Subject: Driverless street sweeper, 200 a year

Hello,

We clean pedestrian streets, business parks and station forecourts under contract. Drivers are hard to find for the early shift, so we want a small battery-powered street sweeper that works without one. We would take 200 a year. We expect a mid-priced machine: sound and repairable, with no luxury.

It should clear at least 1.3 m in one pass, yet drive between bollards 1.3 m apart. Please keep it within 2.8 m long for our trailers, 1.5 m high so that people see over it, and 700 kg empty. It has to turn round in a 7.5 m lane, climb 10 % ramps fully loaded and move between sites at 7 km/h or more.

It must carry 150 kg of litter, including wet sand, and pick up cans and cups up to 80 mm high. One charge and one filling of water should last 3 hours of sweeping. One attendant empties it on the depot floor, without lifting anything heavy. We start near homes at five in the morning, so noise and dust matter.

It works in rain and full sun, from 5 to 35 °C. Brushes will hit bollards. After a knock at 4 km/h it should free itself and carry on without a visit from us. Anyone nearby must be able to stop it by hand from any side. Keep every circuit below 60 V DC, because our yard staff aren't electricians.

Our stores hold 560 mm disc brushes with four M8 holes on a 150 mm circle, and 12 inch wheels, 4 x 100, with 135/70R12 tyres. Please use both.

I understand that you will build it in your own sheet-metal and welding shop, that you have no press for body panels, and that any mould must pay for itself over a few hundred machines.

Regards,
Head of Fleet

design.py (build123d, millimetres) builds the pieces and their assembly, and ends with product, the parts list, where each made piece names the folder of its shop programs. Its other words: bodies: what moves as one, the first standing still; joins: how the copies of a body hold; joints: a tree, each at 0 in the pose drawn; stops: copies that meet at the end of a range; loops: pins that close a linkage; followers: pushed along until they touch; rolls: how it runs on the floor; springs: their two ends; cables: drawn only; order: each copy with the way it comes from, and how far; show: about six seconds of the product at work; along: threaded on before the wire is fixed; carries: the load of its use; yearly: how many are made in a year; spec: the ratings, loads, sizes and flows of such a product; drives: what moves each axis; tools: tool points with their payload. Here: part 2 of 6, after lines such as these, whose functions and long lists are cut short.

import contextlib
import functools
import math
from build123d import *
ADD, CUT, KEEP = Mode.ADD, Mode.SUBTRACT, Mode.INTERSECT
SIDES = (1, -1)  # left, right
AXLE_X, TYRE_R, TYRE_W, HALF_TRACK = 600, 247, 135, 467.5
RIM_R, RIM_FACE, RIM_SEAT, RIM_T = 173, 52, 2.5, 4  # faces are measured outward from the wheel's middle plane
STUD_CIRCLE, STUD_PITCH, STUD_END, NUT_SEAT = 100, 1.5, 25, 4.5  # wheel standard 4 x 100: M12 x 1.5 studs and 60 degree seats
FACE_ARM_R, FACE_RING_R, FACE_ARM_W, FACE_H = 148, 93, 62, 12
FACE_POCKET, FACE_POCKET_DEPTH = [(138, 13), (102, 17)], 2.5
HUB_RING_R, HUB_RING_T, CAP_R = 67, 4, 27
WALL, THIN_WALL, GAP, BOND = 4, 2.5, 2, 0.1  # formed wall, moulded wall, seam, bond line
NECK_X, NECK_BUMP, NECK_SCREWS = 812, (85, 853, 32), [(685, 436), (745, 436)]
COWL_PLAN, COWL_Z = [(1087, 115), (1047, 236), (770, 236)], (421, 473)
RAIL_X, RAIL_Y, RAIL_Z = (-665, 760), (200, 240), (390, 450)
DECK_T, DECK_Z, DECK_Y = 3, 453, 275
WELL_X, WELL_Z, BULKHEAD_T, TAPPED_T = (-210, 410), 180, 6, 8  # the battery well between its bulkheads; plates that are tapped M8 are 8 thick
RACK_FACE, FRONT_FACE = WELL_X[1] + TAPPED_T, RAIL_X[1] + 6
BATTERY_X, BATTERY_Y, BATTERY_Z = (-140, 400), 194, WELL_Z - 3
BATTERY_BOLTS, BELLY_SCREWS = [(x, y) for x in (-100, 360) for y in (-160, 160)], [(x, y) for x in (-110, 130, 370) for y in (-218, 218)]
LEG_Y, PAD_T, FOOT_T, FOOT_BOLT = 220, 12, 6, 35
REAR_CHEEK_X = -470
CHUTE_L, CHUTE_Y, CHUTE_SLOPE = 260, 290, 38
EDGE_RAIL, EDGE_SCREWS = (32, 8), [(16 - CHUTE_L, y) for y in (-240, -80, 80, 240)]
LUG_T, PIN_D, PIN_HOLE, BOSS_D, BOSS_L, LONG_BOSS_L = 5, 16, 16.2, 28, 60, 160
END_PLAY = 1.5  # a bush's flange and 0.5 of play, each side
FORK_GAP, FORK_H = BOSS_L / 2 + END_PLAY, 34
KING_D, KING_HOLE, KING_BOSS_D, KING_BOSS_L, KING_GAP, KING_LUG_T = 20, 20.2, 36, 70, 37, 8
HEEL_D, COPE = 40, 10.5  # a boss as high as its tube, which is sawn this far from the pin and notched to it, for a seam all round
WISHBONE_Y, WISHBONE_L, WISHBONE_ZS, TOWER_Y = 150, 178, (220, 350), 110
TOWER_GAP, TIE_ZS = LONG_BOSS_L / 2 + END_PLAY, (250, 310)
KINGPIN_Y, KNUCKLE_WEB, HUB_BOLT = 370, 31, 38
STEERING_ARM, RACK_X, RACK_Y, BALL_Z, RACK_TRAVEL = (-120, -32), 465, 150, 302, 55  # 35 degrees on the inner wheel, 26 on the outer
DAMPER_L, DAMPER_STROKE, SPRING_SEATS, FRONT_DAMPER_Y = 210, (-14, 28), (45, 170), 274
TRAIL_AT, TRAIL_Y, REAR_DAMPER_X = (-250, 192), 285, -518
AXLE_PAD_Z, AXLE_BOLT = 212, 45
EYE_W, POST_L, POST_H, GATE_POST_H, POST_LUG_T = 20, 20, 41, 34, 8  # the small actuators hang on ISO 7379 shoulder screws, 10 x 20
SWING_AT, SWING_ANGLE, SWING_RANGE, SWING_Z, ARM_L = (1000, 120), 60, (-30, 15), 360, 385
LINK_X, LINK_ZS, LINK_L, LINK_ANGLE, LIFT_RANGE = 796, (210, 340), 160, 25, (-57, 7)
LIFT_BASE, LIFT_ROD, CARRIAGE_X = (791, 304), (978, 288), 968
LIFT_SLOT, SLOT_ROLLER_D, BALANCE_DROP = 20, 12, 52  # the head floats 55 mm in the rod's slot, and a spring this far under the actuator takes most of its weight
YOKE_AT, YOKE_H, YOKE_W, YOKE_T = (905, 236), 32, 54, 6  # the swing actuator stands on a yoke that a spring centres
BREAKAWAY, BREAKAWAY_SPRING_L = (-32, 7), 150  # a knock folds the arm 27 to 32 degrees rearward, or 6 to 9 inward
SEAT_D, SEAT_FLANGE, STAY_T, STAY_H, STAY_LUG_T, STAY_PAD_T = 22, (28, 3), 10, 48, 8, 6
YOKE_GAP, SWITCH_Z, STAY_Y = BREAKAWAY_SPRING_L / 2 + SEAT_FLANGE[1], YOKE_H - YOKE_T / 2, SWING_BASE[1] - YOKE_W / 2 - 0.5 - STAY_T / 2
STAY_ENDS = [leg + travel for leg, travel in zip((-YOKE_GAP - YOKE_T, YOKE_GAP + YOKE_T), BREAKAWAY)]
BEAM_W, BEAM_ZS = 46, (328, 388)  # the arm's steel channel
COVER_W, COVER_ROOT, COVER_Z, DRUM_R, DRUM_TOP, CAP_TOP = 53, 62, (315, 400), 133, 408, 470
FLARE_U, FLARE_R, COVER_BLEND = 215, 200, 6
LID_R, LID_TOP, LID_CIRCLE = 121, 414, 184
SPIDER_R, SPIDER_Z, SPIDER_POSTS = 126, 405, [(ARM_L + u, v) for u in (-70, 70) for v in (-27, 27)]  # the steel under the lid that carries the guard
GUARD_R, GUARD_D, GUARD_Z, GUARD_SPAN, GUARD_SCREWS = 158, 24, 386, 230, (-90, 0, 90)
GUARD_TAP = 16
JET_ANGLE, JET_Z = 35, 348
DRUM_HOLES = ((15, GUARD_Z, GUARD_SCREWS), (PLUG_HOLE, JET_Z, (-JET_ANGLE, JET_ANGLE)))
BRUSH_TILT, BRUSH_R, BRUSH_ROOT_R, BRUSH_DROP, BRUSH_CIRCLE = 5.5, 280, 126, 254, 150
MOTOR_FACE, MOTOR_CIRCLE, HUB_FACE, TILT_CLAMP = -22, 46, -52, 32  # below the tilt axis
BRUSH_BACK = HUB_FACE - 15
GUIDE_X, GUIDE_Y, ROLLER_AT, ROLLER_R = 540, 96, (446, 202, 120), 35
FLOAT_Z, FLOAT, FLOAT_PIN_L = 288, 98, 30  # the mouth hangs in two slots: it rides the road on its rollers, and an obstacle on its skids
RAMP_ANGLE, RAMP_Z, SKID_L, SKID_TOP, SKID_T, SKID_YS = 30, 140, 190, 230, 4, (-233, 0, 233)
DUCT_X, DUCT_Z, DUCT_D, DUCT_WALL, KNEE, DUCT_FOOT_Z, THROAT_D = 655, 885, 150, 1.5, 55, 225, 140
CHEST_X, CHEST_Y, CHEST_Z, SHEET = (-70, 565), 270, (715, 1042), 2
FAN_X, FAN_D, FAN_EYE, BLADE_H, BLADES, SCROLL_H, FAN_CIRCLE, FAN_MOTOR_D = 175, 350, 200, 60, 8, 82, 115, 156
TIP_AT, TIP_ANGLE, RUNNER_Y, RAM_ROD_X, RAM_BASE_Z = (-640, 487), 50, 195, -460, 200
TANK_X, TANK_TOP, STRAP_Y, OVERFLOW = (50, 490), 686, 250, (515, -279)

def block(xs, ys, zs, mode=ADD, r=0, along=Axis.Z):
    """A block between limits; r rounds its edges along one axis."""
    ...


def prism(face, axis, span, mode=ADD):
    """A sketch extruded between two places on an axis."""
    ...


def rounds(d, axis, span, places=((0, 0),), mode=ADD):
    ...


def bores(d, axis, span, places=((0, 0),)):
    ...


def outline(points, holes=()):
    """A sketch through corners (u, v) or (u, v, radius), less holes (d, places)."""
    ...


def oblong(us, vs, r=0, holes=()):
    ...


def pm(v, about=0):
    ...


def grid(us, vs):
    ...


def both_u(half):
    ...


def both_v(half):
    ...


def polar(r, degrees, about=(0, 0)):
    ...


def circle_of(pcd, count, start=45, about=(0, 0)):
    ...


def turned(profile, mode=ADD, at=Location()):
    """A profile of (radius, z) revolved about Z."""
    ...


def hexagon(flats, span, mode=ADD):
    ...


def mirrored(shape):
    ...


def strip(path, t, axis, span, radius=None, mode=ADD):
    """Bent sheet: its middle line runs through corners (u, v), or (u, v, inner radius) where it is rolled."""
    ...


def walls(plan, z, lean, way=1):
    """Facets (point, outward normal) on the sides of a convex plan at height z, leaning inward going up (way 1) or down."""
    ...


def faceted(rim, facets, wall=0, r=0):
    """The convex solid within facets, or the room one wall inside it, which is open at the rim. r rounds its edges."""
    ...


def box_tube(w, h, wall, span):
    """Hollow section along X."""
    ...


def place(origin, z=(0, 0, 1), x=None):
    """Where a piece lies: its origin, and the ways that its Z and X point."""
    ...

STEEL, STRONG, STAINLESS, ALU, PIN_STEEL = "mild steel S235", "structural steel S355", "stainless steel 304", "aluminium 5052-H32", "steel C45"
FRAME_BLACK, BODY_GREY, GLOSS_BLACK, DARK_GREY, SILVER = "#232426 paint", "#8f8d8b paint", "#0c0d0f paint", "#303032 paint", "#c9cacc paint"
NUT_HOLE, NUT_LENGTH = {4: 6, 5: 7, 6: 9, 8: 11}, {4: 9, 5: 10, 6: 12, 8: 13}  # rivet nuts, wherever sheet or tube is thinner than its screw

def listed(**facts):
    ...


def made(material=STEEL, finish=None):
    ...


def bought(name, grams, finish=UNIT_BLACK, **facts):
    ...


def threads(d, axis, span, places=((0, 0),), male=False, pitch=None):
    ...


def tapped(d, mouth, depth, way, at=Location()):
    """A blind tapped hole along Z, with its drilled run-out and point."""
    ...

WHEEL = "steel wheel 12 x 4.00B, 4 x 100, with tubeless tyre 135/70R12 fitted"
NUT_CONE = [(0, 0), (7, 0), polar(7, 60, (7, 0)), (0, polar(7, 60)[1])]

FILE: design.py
@bought(WHEEL, 4400, SILVER, material=STEEL)
def make_rim():
    seat, face = RIM_SEAT, RIM_FACE
    with BuildPart() as p:
        turned([(28, seat), (76, seat), (100, face - 14), (122, face - 3), (149.5, face - 3), (149.5, -56), (RIM_R, -56), (RIM_R, -52), (153, -52), (153, 52), (RIM_R, 52),
                (RIM_R, 63, 3), (RIM_R - 7, 63, 3), (RIM_R - 13, face, 3), (121, face), (98, face - 12), (74, seat + RIM_T), (28, seat + RIM_T)])
        for at in circle_of(STUD_CIRCLE, 4):
            turned([(0, seat + RIM_T), (15, seat + RIM_T), (12, NUT_SEAT + 4), (0, NUT_SEAT + 4)], at=Pos(*at))
            turned(NUT_CONE, CUT, Pos(*at, NUT_SEAT))
        bores(2 * NUT_CONE[1][0], "z", (0, NUT_SEAT), circle_of(STUD_CIRCLE, 4))
        with BuildSketch(Plane.XY.offset(20)):
            for k in range(8):
                SlotArc(Edge.make_circle(110, start_angle=45 * k + 9, end_angle=45 * k + 36), 15)
        extrude(amount=40, mode=CUT)
        rounds(8, "z", (face - 1, face + 14), [polar(128, 45)])
    return p.part


@bought("wheel nut M12 x 1.5, 60 degree cone seat, 19 across flats, class 10", 28, "zinc steel", material=PIN_STEEL, threads=threads(12, "z", (0, 18), pitch=STUD_PITCH))
def make_wheel_nut():  # tightened to 100 N m
    with BuildPart() as p:
        turned(NUT_CONE)
        hexagon(19, (NUT_CONE[-1][1], 18))
        bores(12, "z", (0, 18))
    return p.part


@functools.cache
def wheel_face_body(wall=0):
    arm = [(FACE_ARM_R, FACE_ARM_W / 2), (60, FACE_ARM_W / 2 + 8)]
    with BuildPart(mode=Mode.PRIVATE) as p:
        turned([(0, -bool(wall)), (FACE_RING_R - wall, -bool(wall)), (FACE_RING_R - 3 - wall, FACE_H - wall, 3.5 - wall), (0, FACE_H - wall)])
        spoke = faceted(((0, 0, 0), (0, 0, -1)), [*walls(both_v(arm), 0, 15), ((FACE_RING_R, 0, FACE_H - 3), (0.04, 0, 1))], wall, 2)
        floor = ((FACE_RING_R, 0, FACE_H - 3 - FACE_POCKET_DEPTH), (-0.04, 0, -1))
        pocket = faceted(((0, 0, FACE_H), (0, 0, 1)), [*walls(both_v(FACE_POCKET), FACE_H, 25, -1), floor], -wall, -wall)
        add([(spoke - pocket).rotate(Axis.Z, 90 * k) for k in range(4)])
    return p.part


@made("ASA", "#242426 plastic")
def make_wheel_face():
    with BuildPart() as p:
        add(wheel_face_body())
        add(wheel_face_body(THIN_WALL), mode=CUT)
        bores(20.5, "z", (0, FACE_H))
    return p.part


@made(ALU, SILVER)
def make_hub_ring():
    with BuildPart() as p:
        rounds(2 * HUB_RING_R, "z", (0, HUB_RING_T))
        bores(20.5, "z", (0, HUB_RING_T))
    return p.part


CENTRE_CAP = [(0, -16), (9.5, -16), (10, -15.5), (10, 0), (CAP_R, 0), (CAP_R, 3), (CAP_R - 2, 5), (0, 5)]


@made("acetal (POM)", "#242426 plastic")
def make_centre_cap():
    with BuildPart() as p:
        turned(CENTRE_CAP)
        tapped(6, -16, 14, 1)
    return p.part


# ---------------------------------------------------------------- brush heads: X runs from the swing pin to the brush

def arm_cover_plan(z, wall):
    """The arm's sides flare until they run into the drum."""
    r = drum_r(z) - wall
    w = COVER_W + 0.5 + r - DRUM_R
    slope = math.degrees(math.asin(r / math.hypot(ARM_L - FLARE_U, w)) - math.atan2(w, ARM_L - FLARE_U))
    meets = polar(r, 90 + slope, (ARM_L, 0))
    with BuildLine(mode=Mode.PRIVATE) as plan:
        add(outline(both_v([(20, w), (FLARE_U, w, FLARE_R - w), meets])).edges().sort_by(Axis.X)[:-1])
        ThreePointArc(meets, (ARM_L + r, 0), (meets[0], -meets[1]))
    return Pos(0, 0, z) * plan.wire()


@functools.cache
def arm_cover_body(wall=0):
    rim, (low, top) = ((0, 0, COVER_Z[0]), (0, 0, -1)), COVER_Z
    low -= bool(wall)
    with BuildPart(mode=Mode.PRIVATE) as p:
        root, end = COVER_ROOT - bool(wall), ARM_L + 2 * DRUM_R
        prism(outline([(root, low), (end, low), (end, DRUM_TOP - wall), (235, DRUM_TOP - wall, 60 - wall), (190, top - 4 - wall, 60 + wall), (root + 2, top - 4 - wall)]), "y", pm(2 * DRUM_R))
        add(Solid.make_loft([arm_cover_plan(z, wall) for z in (low - 10, LID_TOP)], True), mode=KEEP)
        fillet([e for e in p.edges() if min((e @ 0).Z, (e @ 1).Z) > top - 10 and (abs((e @ 0.5).Y) > 1 or (e @ 0.5).X > ARM_L)], COVER_BLEND - wall)
        lid = [(LID_R + 1 - wall / 2, DRUM_TOP - 1.5 - wall), (LID_R - 4 - wall / 2, LID_TOP - wall, 4 - wall), (54 - wall, LID_TOP - wall, 2 + wall)]
        turned([(0, DRUM_TOP - 1.5 - wall), *lid, (37 - wall, CAP_TOP - wall, 6 - wall), (0, CAP_TOP - wall)], at=Pos(ARM_L, 0))
        hood = walls(both_v([(ARM_L, 20), (ARM_L - 122, 20)]), DRUM_TOP, 10)
        add(faceted(((ARM_L, 0, DRUM_TOP - 12), rim[1]), [*hood, ((ARM_L, 0, CAP_TOP - 16), (-0.08, 0, 1))], wall, 6))
    return p.part


COVER_SCREWS = circle_of(LID_CIRCLE, 4, about=(ARM_L, 0))


def arm_cover_moulding():
    with BuildPart() as p:
        add(arm_cover_body())
        add(arm_cover_body(THIN_WALL), mode=CUT)
        for at in COVER_SCREWS:
            turned([(0, SPIDER_Z), (4.9, SPIDER_Z), (5.1, LID_TOP - 1), (0, LID_TOP - 1)], at=Pos(*at))
            turned([(0, SPIDER_Z), (2.7, SPIDER_Z), (2.85, LID_TOP), (0, LID_TOP)], CUT, Pos(*at))
    return p.part


def radial(angle, r, z):
    """A place on the drum, Z pointing outward."""
    return place((*polar(r, angle, (ARM_L, 0)), z), (*polar(1, angle), 0), (0, 0, 1))


def drum_r(z):
    return DRUM_R - 3 * (z - COVER_Z[0]) / (DRUM_TOP - COVER_Z[0])


@made("ASA", "#2b2b2d plastic")
def make_arm_cover():
    with BuildPart() as p:
        add(arm_cover_moulding())
        for d, z, angles in DRUM_HOLES:
            add([Solid.make_cylinder(d / 2, 20).moved(radial(a, DRUM_R - 12, z)) for a in angles], mode=CUT)
    return p.part


@made(ALU, "#38383a paint")
def make_guard_ring():
    with BuildPart() as p:
        with BuildSketch(Plane.XZ.rotated((0, 0, -GUARD_SPAN / 2))):
            with Locations((GUARD_R, 0)):
                Circle(GUARD_D / 2)
        revolve(axis=Axis.Z, revolution_arc=GUARD_SPAN)
        for angle in GUARD_SCREWS:
            tapped(6, 0, GUARD_TAP, 1, Pos(-ARM_L, 0) * radial(angle, GUARD_R - GUARD_D / 2 - 0.1, 0))
    return p.part


@bought("spacer 6.4 x 14 x 20, black anodised", 7, FRAME_BLACK, material="aluminium 6063-T6")
def make_guard_spacer():
    return ring_plate(14, 6.4, GUARD_R - GUARD_D / 2 - SPIDER_R - 0.15)


@made()
def make_guard_spider():
    r, top, low = SPIDER_R - LUG_T / 2, SPIDER_Z - LUG_T / 2, GUARD_Z - 12
    with BuildPart() as p:
        prism(oblong(pm(84), pm(84), 20, [(5, circle_of(LID_CIRCLE, 4))]), "z", pm(LUG_T / 2, top))
        strip([(r, low), (r, top), (-r, top), (-r, low)], LUG_T, "x", pm(16))
        strip([(r, low), (r, top), (0, top)], LUG_T, "y", pm(16))
        bores(100, "z", pm(LUG_T, top))
        for axis in "xy":
            bores(6.6, axis, pm(SPIDER_R), [(0, GUARD_Z)])
    return p.part


JET = "flat spray jet G1/4, 0.3 L/min, screwed into its angled bond-on holder"


@bought(JET, 18, "#38383a plastic", material="ABS")
def make_spray_jet():
    with BuildPart() as p:
        prism(outline([(-32, 0.8), (14, -0.65), (12, 10, 3), (-32, 24, 3)]), "y", pm(17))
        rounds(13.4, "z", (-10, 1))
        bores(16, "z", (6, 22))
        bores(3, "z", (-10, 6))
    return p.part


@bought(JET, 20, "stainless steel", material=STAINLESS)
def make_jet_nozzle():
    with BuildPart() as p:
        turned([(1.5, 6), (8, 6), (8, 20), (6, 22), (1.5, 22)])
        block(pm(0.8), pm(8), (20, 22), CUT)
    return p.part


@bought("blanking plug 13.5", 2, "#38383a plastic", material="ABS")
def make_blanking_plug():
    with BuildPart() as p:
        turned([(0, -6), (6.7, -6), (6.7, 0), (9, 0), (8, 2), (0, 2)])
    return p.part


@bought("disc brush 560, polypropylene bristles, 4 x M8 on a 150 circle", 3200, "#1f1e1d plastic", material="PP")
def make_brush():  # the bristles are drawn as one ribbed cone
    tufts = 72
    ring = lambda r, depth, z: Wire.make_polygon([(*polar(r - depth * (k % 2), k * 180 / tufts), z) for k in range(2 * tufts)])
    with BuildPart() as p:
        add(Solid.make_loft([ring(BRUSH_R, 14, -BRUSH_DROP), ring(BRUSH_ROOT_R, 14 * BRUSH_ROOT_R / BRUSH_R, HUB_FACE - 8)], True))
        turned([(0, -BRUSH_DROP), (BRUSH_R - 75, -BRUSH_DROP), (92, BRUSH_BACK), (0, BRUSH_BACK)], CUT)
        rounds(232, "z", (HUB_FACE - 9, HUB_FACE))
        bores(40.5, "z", (BRUSH_BACK, HUB_FACE))
        bores(9, "z", (BRUSH_BACK, HUB_FACE), circle_of(BRUSH_CIRCLE, 4))
    return p.part


# ---------------------------------------------------------------- frame

def plate(face, t):
    """A laser-cut plate about its middle plane."""
    with BuildPart() as p:
        extrude(face, t / 2, both=True)
    return p.part


def tube(w, h, wall, span, through_y=(), through_z=()):
    """A sawn hollow section with cross holes (d, x)."""
    with BuildPart() as p:
        box_tube(w, h, wall, span)
        for axis, holes in (("y", through_y), ("z", through_z)):
            for d, x, *off in holes:
                bores(d, axis, pm(max(w, h)), [(x, *(off or [0]))])
    return p.part


RAIL_MID = (sum(RAIL_Y) / 2, sum(RAIL_Z) / 2)
REAR_DAMPER_ZS = (AXLE_PAD_Z + FORK_H, RAIL_Z[1] - FORK_H)
REAR_DAMPER_TOP_X = REAR_DAMPER_X + math.sqrt(DAMPER_L ** 2 - (REAR_DAMPER_ZS[1] - REAR_DAMPER_ZS[0]) ** 2)
RACK_Z = BALL_Z - 19
RACK_SCREWS, PROW_SCREWS, CHEEK_SCREWS = grid(pm(50), pm(40, RACK_Z)), grid(pm(32), (375, 436)), grid((685, 745), [405])
ARM_WAY, SWING_WAY, AXLE_WAY, REAR_WAYS = (735, 62, 402), (195, 305), (503, 62), grid([-260], (90, -90))  # cable ways through deck and front bulkhead
JET_WAY = 300  # where the water tube leaves the arm's channel
STRAP_FEET = (TANK_X[0] - 22, TANK_X[1] + 22)
STRAP_SCREWS, BUFFERS = grid(STRAP_FEET, pm(STRAP_Y)), grid([-260], pm(RUNNER_Y - 5))
# Units that stand on two ears: length, width, height, and where
JUNCTION, PORT_PITCH, M12_PLUG, M23_PLUG, ANGLED_PLUG = (92, 60, 30), 22, (15, 42), (26, 65), (14, 42, 15)  # plugs: diameter and length; seat, reach and height
BRIDGE_UNITS = {"Junction box": (JUNCTION, (675, 0)), "Sensor hub": ((70, 60, 30), (655, -150))}
GATE_JUNCTION = (-130, -65)
DECK_UNITS = {"Water pump": ((110, 66, 62), (680, 192)), "Water valve": ((50, 34, 50), (660, 125)), "Strainer": ((44, 40, 60), (562, 125)),
              "Brush driver": ((110, 100, 38), (683, -170)), "Deck junction": ((90, 116, 30), (552, -140))}
POWER_UNITS = {"Main fuse": ((60, 36, 34), (78, 38)), "Branch fuse": ((50, 26, 30), (78, -36)), "Contactor": ((52, 52, 62), (175, 36), (175, -36)),
               "Converter": ((120, 120, 48), (310, 0)), "Safety relay": ((80, 46, 80), (460, 36)), "Fuse block": ((80, 46, 34), (460, -36))}
CONTROL_UNITS = {"Computer": ((150, 124, 66), (115, 0)), "Vehicle controller": ((120, 56, 36), (295, 36)), "Router": ((120, 56, 40), (295, -36))}
REAR_UNITS = {"Traction driver": ((150, 120, 62), (310, 120))}  # on the rear bulkhead, at (z, y)
CHEST_UNITS = {"Fan driver": ((110, 130, 52), (492, 170))}
HOPPER_UNITS, FILTER_UNITS = {"Junction box": (JUNCTION, (-530, 220))}, {"Filter shaker": ((70, 50, 50), (0, DUCT_Z))}


def ears(size, *places):
    return [(x + u, y) for x, y in places for u in pm(size[0] / 2 + 8)]


def unit_screws(units):
    return [at for size, *places in units.values() for at in ears(size, *places)]


@made(STRONG)
def make_rail():
    holes = [(NUT_HOLE[5], x, z - RAIL_MID[1]) for x, z in CHEEK_SCREWS + NECK_SCREWS]
    return tube(40, 60, 3, (RAIL_X[0], RAIL_X[1] + 3), holes)


@made()
def make_tail_member():
    return tube(40, 60, 3, pm(RAIL_Y[0]))


CHUTE_FRAME = Pos(RAIL_X[0], 0, DECK_Z - 1) * Rot(0, -CHUTE_SLOPE, 0)


@made(STAINLESS, FRAME_BLACK)
def make_chute():
    """It takes the load from the hopper's lip over the axle and its motor, and drops it behind the tyres."""
    with BuildPart() as p:
        strip(both_u([(CHUTE_Y, 30), (CHUTE_Y, 1.5)]), 3, "x", (-CHUTE_L, -30))
        prism(outline([(-CHUTE_L, 7), (60 - CHUTE_L, 30), (-CHUTE_L, 30)]), "y", pm(CHUTE_Y + 3), CUT)
        prism(outline(both_v([(0, RAIL_Y[1] + 25), (-30, CHUTE_Y - 12)])), "z", (0, 3))
        bores(5.5, "z", (0, 3), EDGE_SCREWS)
    return p.part


@bought("pressure-sensitive safety edge 600 x 80 x 36 on an aluminium rail, 45 overtravel, two channels, 24 V, IP67", 900, "black rubber", material="rubber EPDM",
        threads=threads(5, "z", (0, -EDGE_RAIL[1]), EDGE_SCREWS))
def make_safety_edge():  # rail and rubber are drawn in one
    """It covers the chute's lip, flush with the slide, and is the first thing that touches in reverse."""
    lip, (width, t) = -CHUTE_L, EDGE_RAIL
    with BuildPart() as p:
        prism(outline([(lip + width, 0), (lip, 0), (lip, 3), (lip - 80, 3, 17), (lip - 80, -33, 17), (lip + 4, -33), (lip + 4, -t), (lip + width, -t)]), "y", pm(CHUTE_Y + 10))
        bores(5, "z", (-t, 0), EDGE_SCREWS)
    return p.part


@made()
def make_chute_rib():
    reach, (x, _, z) = 80, CHUTE_FRAME.position
    tip = polar(-reach, CHUTE_SLOPE, (x, z))
    return plate(outline([polar(-8, CHUTE_SLOPE, (x, z)), tip, (tip[0] + 4, tip[1] - 6), (x + 5, tip[1] - 6), (x + 5, z - 8)]), LUG_T)


@made()
def make_battery_tray():
    y = RAIL_Y[1] + 1.5
    with BuildPart() as p:
        strip(both_u([(y, RAIL_MID[1]), (y, WELL_Z - 1.5)]), 3, "x", WELL_X)
        block((BATTERY_X[0] - 4, WELL_X[1] + 20), pm(BATTERY_Y + 4), pm(5, WELL_Z), CUT, 10)
        bores(NUT_HOLE[8], "z", pm(5, WELL_Z), BELLY_SCREWS)
    return p.part


@made()
def make_battery_plate():
    """The battery comes out downward on this plate."""
    return plate(oblong((BATTERY_X[0] - 20, BATTERY_X[1] + 8), pm(BATTERY_Y + 40), 8, [(11, BATTERY_BOLTS), (9, BELLY_SCREWS)]), 4)


def bulkhead(half, low, holes, high=RAIL_Z[0], t=TAPPED_T):
    shoulder = [(half, high), (RAIL_Y[1], RAIL_Z[0])] if high < RAIL_Z[0] else [(half, RAIL_Z[0])]
    return plate(outline(both_u([(half, low, 5), *shoulder, (RAIL_Y[0], RAIL_Z[0]), (RAIL_Y[0], RAIL_Z[1])]), holes), t)


@made(STRONG)
def make_rear_bulkhead():
    return bulkhead(TRAIL_Y + 40, WELL_Z - 10, [(4, [at[::-1] for at in unit_screws(REAR_UNITS)])], 250, BULKHEAD_T)


@made()
def make_middle_bulkhead():
    return bulkhead(RAIL_Y[1], WELL_Z - 3, [(8, RACK_SCREWS), (28, grid(pm(WISHBONE_Y), WISHBONE_ZS))])


@made()
def make_front_bulkhead():
    with BuildPart() as p:
        add(bulkhead(RAIL_Y[1], 200, [(8, PROW_SCREWS), (30, both_u([ARM_WAY[1:]])), (30, both_u([SWING_WAY]))]))
        for y in SKID_YS:
            block(pm(12, y), (180, SKID_TOP + 10), pm(TAPPED_T), CUT, 5)
    return p.part


@made()
def make_deck():
    x, y = REAR_DAMPER_TOP_X, RAIL_Y[0]
    with BuildPart() as p:
        edge = [(RAIL_X[1], RAIL_Y[1]), (640, RAIL_Y[1]), (560, DECK_Y), (x + 31, DECK_Y), (x + 31, y - 1), (x - 31, y - 1), (x - 31, DECK_Y), (-600, DECK_Y), (RAIL_X[0], RAIL_Y[1])]
        holes = [(DUCT_D + 4, [(DUCT_X, 0)]), (30, [*REAR_WAYS, *both_v([AXLE_WAY, ARM_WAY[:2]])]), (36, [OVERFLOW]),
                 (NUT_HOLE[4], unit_screws(DECK_UNITS)), (NUT_HOLE[6], STRAP_SCREWS + BUFFERS)]
        extrude(outline(both_v(edge), holes), DECK_T)
        block((WELL_X[0] + 4, WELL_X[1] - 4), pm(y - 2), (0, DECK_T), CUT, 4)
        block((-520, -330), pm(60), (0, DECK_T), CUT, 10)
        block(pm(21, GUIDE_X), (-21, 59), (0, DECK_T), CUT, 18)  # for the mouth's actuator
    return p.part


@made(STRONG)
def make_damper_outrigger():
    return plate(oblong(pm(30), (RAIL_Y[0], TRAIL_Y + 37), 4), 10)


@made()
def make_cage_pad():
    return plate(oblong(pm(50), pm(18), 4, [(10, grid(pm(FOOT_BOLT), [0]))]), PAD_T)


def channel(gap, t, height, span, radius=None):
    """A U that stands on z = 0, with its legs across X."""
    x = gap + t / 2
    strip([(-x, height), (-x, t / 2), (x, t / 2), (x, height)], t, "y", span, radius)


@made()
def make_fork():
    with BuildPart() as p:
        channel(FORK_GAP, LUG_T, FORK_H + 16, pm(16))
        prism(outline(both_u([(16, -1), (16, FORK_H + 16, 15)]), [(PIN_HOLE, [(0, FORK_H)])]), "x", pm(50), KEEP)
    return p.part


@made()
def make_wishbone_tower():
    """Its flanges are welded under the rail and up its inner wall, and its whole top edge to the deck."""
    out, rail, low, (under, high) = WISHBONE_Y - TOWER_Y, RAIL_Y[0] - TOWER_Y, WISHBONE_ZS[0] - 20, RAIL_Z
    with BuildPart() as p:
        channel(TOWER_GAP, LUG_T, rail + 34, (low, high))
        flange = [(low, -1), (low, out + 22, 10), (330, out + 22, 10), (under - 12, rail + 34), (under, rail + 34), (under, rail, 6), (high, rail), (high, -1)]
        prism(outline(flange, [(PIN_HOLE, grid(WISHBONE_ZS, [out]))]), "x", pm(100), KEEP)
    return p.part


@made()
def make_tower_tie():
    """With the deck above it, it makes one frame of the two towers."""
    return plate(oblong(pm(TOWER_Y + 45), TIE_ZS, 5), BULKHEAD_T)


@made()
def make_post_lug():
    return plate(outline(both_u([(18, 0), (18, POST_H + 16, 12)])), POST_LUG_T)


@made(STRONG)
def make_gate_lug():
    return plate(outline(both_u([(22, 0), (16, GATE_POST_H + 16, 12)])), POST_LUG_T)


def post(length):
    with BuildPart() as p:
        turned(post_profile(length))
        if length <= POST_L:
            bores(8, "z", (0, length))
        else:
            tapped(8, length, 18, -1)
    return p.part


def post_profile(length):
    return [(0, 0), (9.5, 0), (10, 0.5), (10, length - 0.5), (9.5, length), (0, length)]


LONG_POST_L, SHORT_POST_L = 69.5, SPIDER_Z - LUG_T - BEAM_ZS[1]


@made()
def make_post():
    return post(POST_L)


@made()
def make_short_post():
    return post(SHORT_POST_L)


@made()
def make_long_post():
    return post(LONG_POST_L)


@made()
def make_pillar():
    return post(SCROLL_H)


@made(STEEL, DARK_GREY)
def make_cheek():
    front = 940  # behind the brush, it clears the folded arm
    return plate(outline([(668, COWL_Z[0] - 1, 4), (668, 385, 4), (700, 385, 4), (700, 205, 10), (front, 205, 10), (front, COWL_Z[0] - 1, 4)], [(5.5, CHEEK_SCREWS)]), 3)


@made(STEEL, DARK_GREY)
def make_rear_cheek():
    """It braces the rear bulkhead against the rail, and keeps the tyre's spray off the traction driver."""
    front = WELL_X[0] - BULKHEAD_T
    return plate(outline([(front, RAIL_Z[0]), (REAR_CHEEK_X, RAIL_Z[0]), (REAR_CHEEK_X, WELL_Z - 10, 10), (front, WELL_Z - 10)], [(10, [(REAR_CHEEK_X + 18, 349)])]), 3)


PROW_X, PROW_Y, PROW_Z, COWL_STUDS = 1068, 92, (185, COWL_Z[1] - WALL - 1.5), grid((900, 1010), [-35])
PROW_TUBE, PROW_FOOT_Y, PROW_FOOT_Z, PROW_TOP = (40, 60), 44, 362, PROW_Z[1] - 3
PROW_TUBE_X = (FRONT_FACE + TAPPED_T, PROW_X - 30)


@made(STEEL, DARK_GREY)
def make_prow_plate():
    with BuildPart() as p:
        strip([(860, PROW_Z[1] - 1.5), (PROW_X - 23, PROW_Z[1] - 1.5), (PROW_X + 1.5, 425), (PROW_X + 1.5, 215), (PROW_X - 25, PROW_Z[0])], 3, "y", pm(PROW_Y))
        bores(7, "z", (440, 480), COWL_STUDS)
    return p.part


@made(STRONG, DARK_GREY)
def make_prow_spine():
    """Under the tube, it backs the prow's face, and its heel bears on the bulkhead."""
    (root, tip), under, heel = PROW_TUBE_X, PROW_TOP - PROW_TUBE[1], 300
    edge = [(FRONT_FACE, heel), (930, heel, 30), (tip, 225), (PROW_X, 225), (PROW_X, 423), (tip + 5, PROW_TOP), (tip, PROW_TOP), (tip, under),
            (root, under), (root, PROW_FOOT_Z), (FRONT_FACE, PROW_FOOT_Z)]
    return plate(outline(edge), 4)


@made(STEEL, DARK_GREY)
def make_prow_tube():
    return tube(*PROW_TUBE, 3, PROW_TUBE_X)


@made(STRONG, DARK_GREY)
def make_prow_foot():
    return plate(oblong(pm(PROW_FOOT_Y), (PROW_FOOT_Z, PROW_TOP + 2), 4, [(9, PROW_SCREWS)]), TAPPED_T)


# ---------------------------------------------------------------- pivots

def boss_profile(d, length):
    return [(0, -length / 2), (d / 2 - 0.5, -length / 2), (d / 2, 0.5 - length / 2), (d / 2, length / 2 - 0.5), (d / 2 - 0.5, length / 2), (0, length / 2)]


def boss(d, bore, length):
    with BuildPart() as p:
        turned(boss_profile(d, length))
        bores(bore, "z", pm(length))  # H7
        chamfer(p.edges().filter_by(GeomType.CIRCLE).group_by(SortBy.RADIUS)[0], 0.5)
    return p.part


@made()
def make_boss():
    return boss(BOSS_D, PIN_D + 2, BOSS_L)


@made()
def make_long_boss():
    return boss(BOSS_D, PIN_D + 2, LONG_BOSS_L)


@made()
def make_heel_boss():
    return boss(HEEL_D, PIN_D + 2, BOSS_L)


@made()
def make_king_boss():
    return boss(KING_BOSS_D, KING_D + 3, KING_BOSS_L)


# Each pin: diameter and grip
PINS = {"Pin": (PIN_D, 2 * (FORK_GAP + LUG_T)), "Long pin": (PIN_D, LONG_BOSS_L + 2 * (END_PLAY + LUG_T)), "King pin": (KING_D, 2 * (KING_GAP + KING_LUG_T)),
        "Breakaway pin": (PIN_D, STAY_ENDS[1] - STAY_ENDS[0] + 2 * STAY_LUG_T)}
PIN_PLAY, CLIP = 0.8, (12, 23, 1.3)  # groove, outside and thickness to DIN 6799
WASHERS = {6: (12, 6.4, 1.6), 8: (16, 8.4, 1.6), 16: (30, 17, 3)}  # ISO 7089


def pin_groove(d, grip):
    """A pin that is thicker than the clip's shaft is stepped down, and takes a washer."""
    near = -grip - PIN_PLAY - WASHERS[PIN_D][2] * (d > PIN_D)
    return CLIP[0], (near - CLIP[2] - 0.05, near)


def pin_profile(d, grip):
    r, tip, end = d / 2 - 0.03, PIN_D / 2 - 0.03, math.floor(pin_groove(d, grip)[1][1]) - 5
    step = [(tip, -grip - 0.5), (r - 0.5, -grip - 0.5), (r, -grip)] * (d > PIN_D)
    return [(0, end), (tip - 1, end), (tip, end + 1), *step, (r, 0), (d / 2 + 3, 0), (d / 2 + 3, 2.5), (d / 2 + 2.5, 3), (0, 3)]


def pin(name):
    groove, (low, high) = pin_groove(*PINS[name])
    with BuildPart() as p:
        turned(pin_profile(*PINS[name]))
        turned([(groove / 2, low), (15, low), (15, high), (groove / 2, high)], CUT)
    return p.part


@made(PIN_STEEL)
def make_pin():
    return pin("Pin")


@made(PIN_STEEL)
def make_long_pin():
    return pin("Long pin")


@made(PIN_STEEL)
def make_king_pin():
    return pin("King pin")


@made(PIN_STEEL)
def make_breakaway_pin():
    return pin("Breakaway pin")


def bush(d, outer, flange, t, length):
    with BuildPart() as p:
        turned([(d / 2, -length), (outer / 2 - 0.4, -length), (outer / 2 + 0.03, 0.8 - length), (outer / 2 + 0.03, 0), (flange / 2, 0), (flange / 2, t), (d / 2, t)])
    return p.part


@bought("flanged polymer plain bearing 16 x 18 x 17", 2, "#45464a plastic", material="PA6-GF30")
def make_bush():
    return bush(PIN_D, PIN_D + 2, 24, 1, 16)


@bought("flanged polymer plain bearing 20 x 23 x 21", 4, "#45464a plastic", material="PA6-GF30")
def make_king_bush():
    return bush(KING_D, KING_D + 3, 30, 1.5, 20)


@listed(bought=f"DIN6799 {CLIP[0]}")
def make_clip():
    groove, outside, t = CLIP
    with BuildPart() as p:
        rounds(outside, "z", (0, t))
        bores(groove, "z", (0, t))
        block((-outside, 0), pm(0.43 * groove), (0, t), CUT)
    return p.part


def shoulder_screw(length):
    with BuildPart() as p:
        turned([(0, -13), (4, -13), (4, 0), (5, 0), (5, length), (8, length), (8, length + 7), (0, length + 7)])
        hexagon(5, (length + 3, length + 7), CUT)
    return p.part


@bought("shoulder screw 10 x 20, M8 with locking patch, ISO 7379", 26, "blackened steel", material="alloy steel 42CrMo4", threads=threads(8, "z", (0, -13), male=True))
def make_shoulder_screw():
    return shoulder_screw(EYE_W)


@bought("shoulder screw 10 x 30, M8, ISO 7379", 32, "blackened steel", material="alloy steel 42CrMo4", threads=threads(8, "z", (0, -13), male=True))
def make_long_shoulder_screw():
    return shoulder_screw(FLOAT_PIN_L)


# ---------------------------------------------------------------- suspension, steering and drive

@made(STRONG)
def make_wishbone_cheek():
    x = FORK_GAP + LUG_T / 2
    with BuildPart() as p:
        strip([(66, 3), (66, 38), (x, 88), (x, WISHBONE_L + 16)], LUG_T, "z", pm(16), 2 * LUG_T)
        holes = [(BOSS_D + 0.2, [(0, 0)]), (PIN_HOLE, [(FRONT_DAMPER_Y - WISHBONE_Y, 0), (WISHBONE_L, 0)])]
        prism(outline(both_v([(WISHBONE_L + 16, 16, 15), (3, 16)]), holes), "x", (0, 100), KEEP)
    return p.part


@made(STRONG)
def make_wishbone_web():
    """A horseshoe round the spring, on the cheeks' upper edges: it takes braking and kerbs."""
    return plate(outline(both_u([(76, 3, 5), (76, 88, 40), (44, WISHBONE_L, 3), (FORK_GAP, WISHBONE_L), (FORK_GAP, 86, 25)])), LUG_T)


@made(STRONG)
def make_upright_web():
    y, (low, high), edge = WISHBONE_Y + WISHBONE_L, WISHBONE_ZS, KINGPIN_Y - KING_BOSS_D / 2
    neck = [(y + 7, TYRE_R + 32, 4), (y + 7, TYRE_R + 50, 10), (y + 17, high - 30, 10)]  # room for the knuckle at full lock
    return plate(outline([(y - 22, low), (edge, low), (edge, TYRE_R + 32), *neck, (y + 17, high - 5), (y - 22, high - 5)], [(BOSS_D + 0.2, grid([y], WISHBONE_ZS))]), 15)


@made(STRONG)
def make_left_knuckle():
    t, (ax, ay) = KING_LUG_T, STEERING_ARM
    z, y = KING_GAP + t / 2, KNUCKLE_WEB + t / 2
    with BuildPart() as p:
        strip([(8, z), (y, z), (y, -z), (8, -z)], t, "x", pm(56), 18)
        prism(outline([(56, 8), (24, -4, 15), (0, -36, 20), (-24, -4, 15), (-56, 8)]), "z", (-KING_GAP - t, -KING_GAP))
        prism(outline([(56, 8), (16, -21, 15), (-50, -21, 20), (ax - 8, ay - 20, 12), (ax - 21, ay + 7, 12), (-62, 8)]), "z", (KING_GAP, KING_GAP + t))
        bores(KING_D, "z", pm(60))
        bores(10.2, "z", pm(60), [STEERING_ARM])
        bores(13, "y", (0, 60), grid(pm(HUB_BOLT), [0]))
    return p.part


@made(STRONG)
def make_right_knuckle():
    return mirrored(make_left_knuckle())


@made()
def make_trailing_arm():
    return tube(60, 40, 3, (-AXLE_X - 65, TRAIL_AT[0] - COPE), [(HEEL_D, TRAIL_AT[0])], [(SLEEVE[0], x) for x in pm(AXLE_BOLT, -AXLE_X)])


SLEEVE = (16, 2.5, 40)  # tube, wall and length: it keeps the axle's bolts from crushing the arm


@made()
def make_crush_sleeve():
    d, wall, length = SLEEVE
    return ring_plate(d, d - 2 * wall, length)


def wide_eye():
    rounds(24, "z", pm(FORK_GAP - 0.5))
    rounds(32, "z", pm(12))
    bores(PIN_D + 0.1, "z", pm(40))


DAMPER = "coil-over damper, 196 to 238 between eyes, bump stops, with compression spring 8.5 x 52 x 158, 80 N/mm"


@bought(DAMPER, 700, FRAME_BLACK, material=STEEL)
def make_damper():
    with BuildPart() as p:
        rounds(24, "x", (0, 40))
        rounds(54, "x", (SPRING_SEATS[0] - 5, SPRING_SEATS[0]))
        rounds(30, "x", (40, 145))
        bores(12.1, "x", (50, 145))
        wide_eye()
    return p.part


@bought(DAMPER, 400, "chrome", material=STEEL)
def make_damper_rod():
    seat = SPRING_SEATS[1] - DAMPER_L
    with BuildPart() as p:
        rounds(12, "x", (-125, 0))
        rounds(54, "x", (seat, seat + 5))
        wide_eye()
    return p.part


@bought(DAMPER, 610, FRAME_BLACK, material="spring steel")
def make_road_spring():  # the coil is drawn as a sleeve
    return ring_plate(52, 34, SPRING_SEATS[1] - SPRING_SEATS[0])


HUB_BACK = KINGPIN_Y + KNUCKLE_WEB + KING_LUG_T - HALF_TRACK
DRUM_STUDS = threads(12, "z", (RIM_SEAT, STUD_END), circle_of(STUD_CIRCLE, 4), True, STUD_PITCH) + threads(6, "z", (50, 64), male=True)
HUB_UNIT = "wheel hub unit 4 x 100 with sealed bearings and 24 V electric drum brake"
TRANSAXLE = "transaxle 48 V 3 kW, permanent-magnet motor with resolver and spring brake, 25:1 gearbox, differential"

def brake_drum():
    turned([(0, HUB_BACK + 14.3), (85, HUB_BACK + 14.3), (85, RIM_SEAT, 6), (27.9, RIM_SEAT), (27.9, 14, 2), (9, 14), (9, 50), (3, 50), (3, 64), (0, 64)])
    rounds(12, "z", (RIM_SEAT, STUD_END), circle_of(STUD_CIRCLE, 4))


@bought(HUB_UNIT, 2600, FRAME_BLACK, material=STEEL, threads=threads(12, "z", (HUB_BACK, HUB_BACK + 14), grid(pm(HUB_BOLT), [0]), pitch=1.75))
def make_hub_spindle():
    with BuildPart() as p:
        turned([(0, HUB_BACK), (87, HUB_BACK), (87, HUB_BACK + 14), (15, HUB_BACK + 14), (15, -6), (0, -6)])
        bores(12, "z", (HUB_BACK, HUB_BACK + 14), grid(pm(HUB_BOLT), [0]))
    return p.part


@bought(HUB_UNIT, 3400, FRAME_BLACK, material="cast iron", threads=DRUM_STUDS)
def make_hub_drum():
    with BuildPart() as p:
        brake_drum()
        bores(30.1, "z", (HUB_BACK, -5.7))
    return p.part


@bought(TRANSAXLE, 42000, DARK_GREY, material="aluminium A356")
def make_transaxle():
    end, pad = HALF_TRACK + HUB_BACK + 14, AXLE_PAD_Z - TYRE_R
    with BuildPart() as p:
        rounds(56, "y", pm(end))
        prism(outline([(85, -90, 75), (85, 85, 75), (-200, 90, 60), (-200, -45, 55)]), "y", (-75, 15))
        rounds(140, "y", (15, 215), [(-135, 25)])
        rounds(116, "y", (215, 250), [(-135, 25)])
        for s in SIDES:
            rounds(174, "y", (s * (end - 6), s * end))
            block(pm(60), pm(28, s * TRAIL_Y), (pad, pad + 12))
            bores(24.1, "y", (s * 90, s * end))
        bores(11, "z", (pad, pad + 12), grid(pm(AXLE_BOLT), pm(TRAIL_Y)))
    return p.part


@bought(TRANSAXLE, 4600, FRAME_BLACK, material=PIN_STEEL, threads=DRUM_STUDS)
def make_half_shaft():
    with BuildPart() as p:
        brake_drum()
        rounds(24, "z", (90.3 - HALF_TRACK, 0))
    return p.part


RACK = "electric steering rack, 48 V 400 W brushless motor with CAN driver, 20:1 worm, absolute encoder, 110 stroke between end stops"


@bought(RACK, 6500, "aluminium", material="aluminium A356")
def make_steering_gear():
    foot = RACK_FACE - RACK_X
    with BuildPart() as p:
        block((foot, foot + 12), pm(62), pm(52), r=8, along=Axis.X)
        block((foot, 26), pm(36), (-26, 56), r=8, along=Axis.X)
        rounds(44, "y", pm(62))
        rounds(68, "z", (56, 150), [(-10, 0)])
        bores(22.1, "y", pm(62))
        bores(9, "x", (foot, foot + 12), [(y, z - RACK_Z) for y, z in RACK_SCREWS])
    return p.part


@bought(RACK, 950, "chrome", material=PIN_STEEL, threads=threads(10, "z", (9, -11), grid([0], pm(RACK_Y))))
def make_rack_bar():
    with BuildPart() as p:
        rounds(22, "y", pm(RACK_Y + 12))
        for s in SIDES:
            block(pm(12), pm(16, s * RACK_Y), (9, 12), CUT)
        bores(10, "z", pm(12), grid([0], pm(RACK_Y)))
    return p.part


ROD_END, ROD_END_L = "rod end M10 female, sealed, wide ball", 43


@bought(ROD_END, 60, "zinc steel", material=STEEL, threads=threads(10, "x", (ROD_END_L, 20)))
def make_rod_end():
    with BuildPart() as p:
        rounds(28, "z", pm(5))
        block((0, 20), pm(5), pm(5))
        rounds(16, "x", (17, ROD_END_L))
        Sphere(9.55, mode=CUT)
        bores(10, "x", (20, ROD_END_L))
    return p.part


@bought(ROD_END, 15, "chrome", material="bearing steel 100Cr6")
def make_rod_end_ball():
    with BuildPart() as p:
        Sphere(9.5)
        rounds(13, "z", pm(10))
        bores(10.1, "z", pm(10))
    return p.part


@listed(bought="ROD M10x140")
def make_tie_rod():
    with BuildPart() as p:
        rounds(10, "z", (-140, 0))
    return p.part


@bought("battery pack LiFePO4 51.2 V 230 Ah with BMS, protection, thermistors, fuse and sealed plugs", 110000, "#39404a paint", material=STEEL, threads=threads(10, "z", (0, 20), BATTERY_BOLTS))
def make_battery():
    with BuildPart() as p:
        block(BATTERY_X, pm(BATTERY_Y), (0, 250), r=10)
        for s in SIDES:
            block(pm(16, -22), pm(26, s * 140), (250, 271), r=4)
        bores(10, "z", (0, 20), BATTERY_BOLTS)
    return p.part


# ---------------------------------------------------------------- screw actuators: X runs from the base eye to the rod eye

ACTUATOR = "linear actuator 24 V 1500 N 20 mm/s, 100 stroke, self-locking, IP66, CAN driver, potentiometer and limit switches"
SHORT_ACTUATOR = ACTUATOR.replace("100 stroke", "70 stroke, 3000 N static, eyes turned 90 degrees")
LIFT_ACTUATOR = ACTUATOR.replace("100 stroke", "70 stroke, slotted rod eye")
GATE_ACTUATOR = ACTUATOR.replace("100 stroke", "125 stroke, 3000 N static")
RAM = "linear actuator 48 V 6000 N 8 mm/s, 150 stroke, self-locking, IP66, CAN driver, potentiometer and limit switches"
FLAP_RAM = RAM.replace("150 stroke", "125 stroke, current limit, eyes turned 90 degrees")
SHUT = {SHORT_ACTUATOR: 162, LIFT_ACTUATOR: 176, ACTUATOR: 204, GATE_ACTUATOR: 229, FLAP_RAM: 285, RAM: 310}
STROKE = {SHORT_ACTUATOR: 70, LIFT_ACTUATOR: 70, ACTUATOR: 100, GATE_ACTUATOR: 125, FLAP_RAM: 125, RAM: 150}


def actuator_case(shut, turn=0, eye=16):
    """The motor lies beside the tube: on its Y side, or turned from there about X."""
    with BuildPart() as p:
        block((-10, 24), pm(10), pm(EYE_W / 2 - 0.2), r=9)
        prism(Rot(0, 0, turn) * oblong((-18, 56), pm(18), 17), "x", (14, 44))
        rounds(30, "x", (44, shut - eye))
        rounds(34, "x", (44, 105), [polar(38, turn)])
        bores(19.7, "x", (44, shut))
        bores(10.1, "z", pm(EYE_W))
    return p.part


def actuator_rod(shut, slot=0):
    with BuildPart() as p:
        rounds(19.6, "x", (44 - shut, -9 - slot))
        block((-14 - slot, 10), pm(10), pm(EYE_W / 2 - 0.15), r=6)
        bores(10.1, "z", pm(EYE_W))
        if slot:
            block((-slot, 0), pm(SLOT_ROLLER_D / 2 + 0.05), pm(EYE_W), CUT)
            bores(SLOT_ROLLER_D + 0.1, "z", pm(EYE_W), [(0, 0), (-slot, 0)])
    return p.part


@bought(SHORT_ACTUATOR, 850, FRAME_BLACK, material="aluminium 6063-T6")
def make_short_actuator():
    return actuator_case(SHUT[SHORT_ACTUATOR], 90)


@bought(SHORT_ACTUATOR, 150, "chrome", material=STAINLESS)
def make_short_actuator_rod():
    return actuator_rod(SHUT[SHORT_ACTUATOR])


@bought(LIFT_ACTUATOR, 850, FRAME_BLACK, material="aluminium 6063-T6")
def make_lift_actuator():
    return actuator_case(SHUT[LIFT_ACTUATOR], eye=16 + LIFT_SLOT)


@bought(LIFT_ACTUATOR, 170, "chrome", material=STAINLESS)
def make_lift_actuator_rod():
    return actuator_rod(SHUT[LIFT_ACTUATOR], LIFT_SLOT)


@bought("polymer plain bush 10 x 12 x 20", 1, material="PA6-GF30")
def make_slot_roller():
    """It rolls along the rod's slot as the brush floats."""
    return ring_plate(SLOT_ROLLER_D, 10.1, EYE_W - 0.3)


@bought(ACTUATOR, 920, FRAME_BLACK, material="aluminium 6063-T6")
def make_actuator():
    return actuator_case(SHUT[ACTUATOR])


@bought(ACTUATOR, 190, "chrome", material=STAINLESS)
def make_actuator_rod():
    return actuator_rod(SHUT[ACTUATOR])


@bought(GATE_ACTUATOR, 960, FRAME_BLACK, material="aluminium 6063-T6")
def make_gate_actuator():
    return actuator_case(SHUT[GATE_ACTUATOR])


@bought(GATE_ACTUATOR, 215, "chrome", material=STAINLESS)
def make_gate_actuator_rod():
    return actuator_rod(SHUT[GATE_ACTUATOR])


def ram_case(shut, turn=0):
    with BuildPart() as p:
        rounds(24, "x", (0, 40))
        prism(Rot(0, 0, turn) * oblong((-28, 84), pm(28), 27), "x", (36, 86))
        rounds(48, "x", (86, shut - 36))
        rounds(54, "x", (86, 180), [polar(56, turn)])
        bores(28.1, "x", (86, shut))
        wide_eye()
    return p.part


def ram_rod(shut):
    with BuildPart() as p:
        rounds(28, "x", (86 - shut, 0))
        wide_eye()
    return p.part


@bought(RAM, 4200, FRAME_BLACK, material="aluminium 6063-T6")
def make_tipping_actuator():
    return ram_case(SHUT[RAM])


@bought(RAM, 800, "chrome", material=STAINLESS)
def make_tipping_actuator_rod():
    return ram_rod(SHUT[RAM])


@bought(FLAP_RAM, 3900, FRAME_BLACK, material="aluminium 6063-T6")
def make_flap_actuator():
    return ram_case(SHUT[FLAP_RAM], 90)


@bought(FLAP_RAM, 650, "chrome", material=STAINLESS)
def make_flap_actuator_rod():
    return ram_rod(SHUT[FLAP_RAM])


# ---------------------------------------------------------------- inside the brush arms

LINK_END = polar(LINK_L, LINK_ANGLE)


def link_bracket(reach, low, beyond):
    with BuildPart() as p:
        channel(FORK_GAP, LUG_T, reach + beyond, (low, LINK_ZS[1] + 18), 2 * LUG_T)
        bores(PIN_D, "x", pm(50), grid(LINK_ZS, [reach]))  # drilled in line after bending
    return p.part


@made(STRONG)
def make_lift_bracket():
    return link_bracket(LINK_X - FRONT_FACE, LINK_ZS[0] - 18, 15)


@made(STRONG)
def make_carriage():
    return link_bracket(CARRIAGE_X - LINK_X - LINK_END[0], YOKE_AT[1] - 18 - LINK_END[1], 18)


@made()
def make_lift_link():
    return plate(oblong((6, LINK_L - 6), pm(16), holes=[(BOSS_D + 0.2, [(0, 0), (LINK_L, 0)])]), 12)


@made()
def make_swing_lug():
    return plate(outline(both_v([(24, 24, 22), (CARRIAGE_X - SWING_AT[0], 24)]), [(KING_HOLE, [(0, 0)])]), KING_LUG_T)


@bought("tension spring 4 x 26 x 172 with swivel eyes, 7.4 N/mm", 230, "zinc steel", material="spring steel")
def make_balance_spring():  # the coil is drawn as a sleeve
    length = math.dist(LIFT_BASE, LIFT_ROD)
    with BuildPart() as p:
        rounds(26, "x", (24, length - 24))
        bores(18, "x", (24, length - 24))
        for end, way in zip((0, length), SIDES):
            prism(oblong((end - way * 10, end + way * 36), pm(10), 6, [(10.1, [(end, 0)])]), "z", pm(3))
    return p.part


@made()
def make_stay_pad():
    return plate(oblong(pm(14), (-17, 21), 3), STAY_PAD_T)


@made()
def make_stay_gusset():
    """It braces the stay against the carriage's web."""
    stay, front = STAY_Y - STAY_T / 2, YOKE_AT[0] + STAY_ENDS[1] - 2
    return plate(outline([(CARRIAGE_X, stay), (CARRIAGE_X, stay - 62), (CARRIAGE_X + 10, stay - 62), (front, stay - 20), (front, stay)]), STAY_PAD_T)


@made(STRONG)
def make_swing_stay():
    """The yoke's legs slide along its face, which keeps them from turning on their pin."""
    (rear, front), h = STAY_ENDS, STAY_H / 2
    horn = both_u([(24, h, 5), (10, SWITCH_Z + 13, 5)])
    return plate(outline([(front, -h), (front, h), *horn, (rear, h), (rear, -h)], [(12, [(0, SWITCH_Z)])]), STAY_T)


@made(STRONG)
def make_stay_lug():
    return plate(outline(both_v([(18, 18, 15), (-YOKE_W / 2 - 0.5 - STAY_T, STAY_H / 2)]), [(PIN_HOLE, [(0, 0)])]), STAY_LUG_T)


@made(STRONG)
def make_yoke():
    """The tongue in the edge of its web leaves the knock switch after 3 mm either way."""
    with BuildPart() as p:
        channel(YOKE_GAP, YOKE_T, YOKE_H + 19, pm(YOKE_W / 2), 2 * YOKE_T)
        bores(SEAT_D, "x", pm(100), [(0, YOKE_H)])  # drilled in line after bending
        for u, v in grid(SIDES, SIDES):
            block((u * 3, u * (12 - BREAKAWAY[0])), (v * (YOKE_W / 2 - 6), v * YOKE_W), (0, YOKE_T), CUT, 3)
    return p.part


def seat_profile(travel):
    (flange, t), r, end = SEAT_FLANGE, SEAT_D / 2 - 0.1, -YOKE_T - abs(travel)
    return [(0, end), (r - 0.5, end), (r, end + 0.5), (r, 0), (flange / 2, 0), (flange / 2, t - 0.5), (flange / 2 - 0.5, t), (0, t)]


def spring_seat(travel):
    """Its flange lies between spring and yoke: the leg that presses takes its seat along the pin, and the other leg slides on its own, which stands on the lug."""
    with BuildPart() as p:
        turned(seat_profile(travel))
        bores(PIN_D, "z", pm(50))  # H7
        chamfer(p.edges().filter_by(GeomType.CIRCLE).group_by(SortBy.RADIUS)[0], 0.5)
    return p.part


@made("phosphor bronze", "bronze")
def make_spring_seat():
    return spring_seat(BREAKAWAY[0])


@made("phosphor bronze", "bronze")
def make_short_spring_seat():
    return spring_seat(BREAKAWAY[1])


@bought("die spring 32 x 16 x 178, ISO 10243 medium, ground ends, 32.5 N/mm", 360, "blue paint", material="spring steel")
def make_breakaway_spring():  # the coil is drawn as a sleeve
    """910 N as fitted and 1950 N at the rear stop. The arm stands up to 43 N m or more, and a stalled brush drags with 41."""
    return ring_plate(31, 17, BREAKAWAY_SPRING_L)


@bought("fail-safe inductive switch M12 x 1, 24 V, two channels, IP69", 25, "stainless steel", material=STAINLESS, threads=threads(12, "z", (0, 22), male=True))
def make_knock_switch():
    with BuildPart() as p:
        rounds(12, "z", (0, 32))
    return p.part


@made()
def make_arm_beam():
    (low, high), w = BEAM_ZS, BEAM_W - 1.5
    with BuildPart() as p:
        strip([(w, low), (w, high - 1.5), (-w, high - 1.5), (-w, low)], 3, "x", (COVER_ROOT, ARM_L + 92))
        prism(outline(both_v([(COVER_ROOT, 30), (-25, 22, 18)]), [(KING_BOSS_D + 0.3, [(0, 0)])]), "z", (high - 3, high))
        block((ARM_L - 33, ARM_L + 38), pm(30), (high - 3, high), CUT, 29)
        bores(9, "z", (high - 3, high), SPIDER_POSTS)
        bores(8.4, "y", pm(60), [(ARM_L, SWING_Z)])
        bores(12, "y", pm(60), [(JET_WAY, JET_Z)])
        bores(11, "y", pm(60), [polar(TILT_CLAMP, -BRUSH_TILT, (ARM_L, SWING_Z))])
    return p.part


@made()
def make_arm_tongue():
    return plate(outline(both_v([(COVER_ROOT + 55, BEAM_W - 3), (COVER_ROOT, BEAM_W - 3), (COVER_ROOT, 30, 4), (-25, 22, 18)]), [(KING_BOSS_D + 0.3, [(0, 0)])]), LUG_T)


@made()
def make_motor_cradle():
    w = BEAM_W - 5
    with BuildPart() as p:
        strip([(w, 13), (w, MOTOR_FACE - 2), (-w, MOTOR_FACE - 2), (-w, 13)], 4, "x", (-36, TILT_CLAMP + 14))
        bores(NUT_HOLE[8], "y", pm(60), [(0, 0), (TILT_CLAMP, 0)])
        bores(30.3, "z", (-40, 0))
        bores(5.5, "z", (-40, 0), circle_of(MOTOR_CIRCLE, 4))
    return p.part


DRIVE_HUB, SHAFT_D, KEY = [(0, 0), (19.5, 0), (20, 0.5), (20, 20), (24, 20), (24, 29.5), (23.5, 30), (0, 30)], 20, (6, 12.8)  # key 6 x 6 to DIN 6885
BRUSH_HUB_Z, FAN_HUB_Z, FAN_TOP = HUB_FACE + TAPPED_T - 20, CHEST_Z[1] + BLADE_H - 12, CHEST_Z[1] + SCROLL_H + 4


def keyed_shaft(hub_z, face):
    """A 20 mm shaft that points down from a motor's face, with shoulder, keyseat and M8 end hole."""
    turned([(4, hub_z + 1), (9.5, hub_z + 1), (9.99, hub_z + 1.5), (9.99, hub_z + 30), (12.5, hub_z + 30), (12.5, face - 2), (15, face - 2), (15, face), (0, face), (0, hub_z + 21), (4, hub_z + 21)])
    block((6.5, 11), pm(3), (hub_z + 5, hub_z + 25), CUT)


@bought("brushless gear motor 48 V 150 W, Hall sensors, 20:1 planetary, sealed output bearings, IP65", 2300, "aluminium", material=STEEL,
        threads=threads(5, "z", (MOTOR_FACE, MOTOR_FACE + 10), circle_of(MOTOR_CIRCLE, 4)))
def make_brush_motor():
    with BuildPart() as p:
        turned([(15.05, MOTOR_FACE), (28.5, MOTOR_FACE), (28.5, 85, 4), (0, 85), (0, MOTOR_FACE + 20.2), (15.05, MOTOR_FACE + 20.2)])
        bores(5, "z", (MOTOR_FACE, MOTOR_FACE + 10), circle_of(MOTOR_CIRCLE, 4))
    return p.part
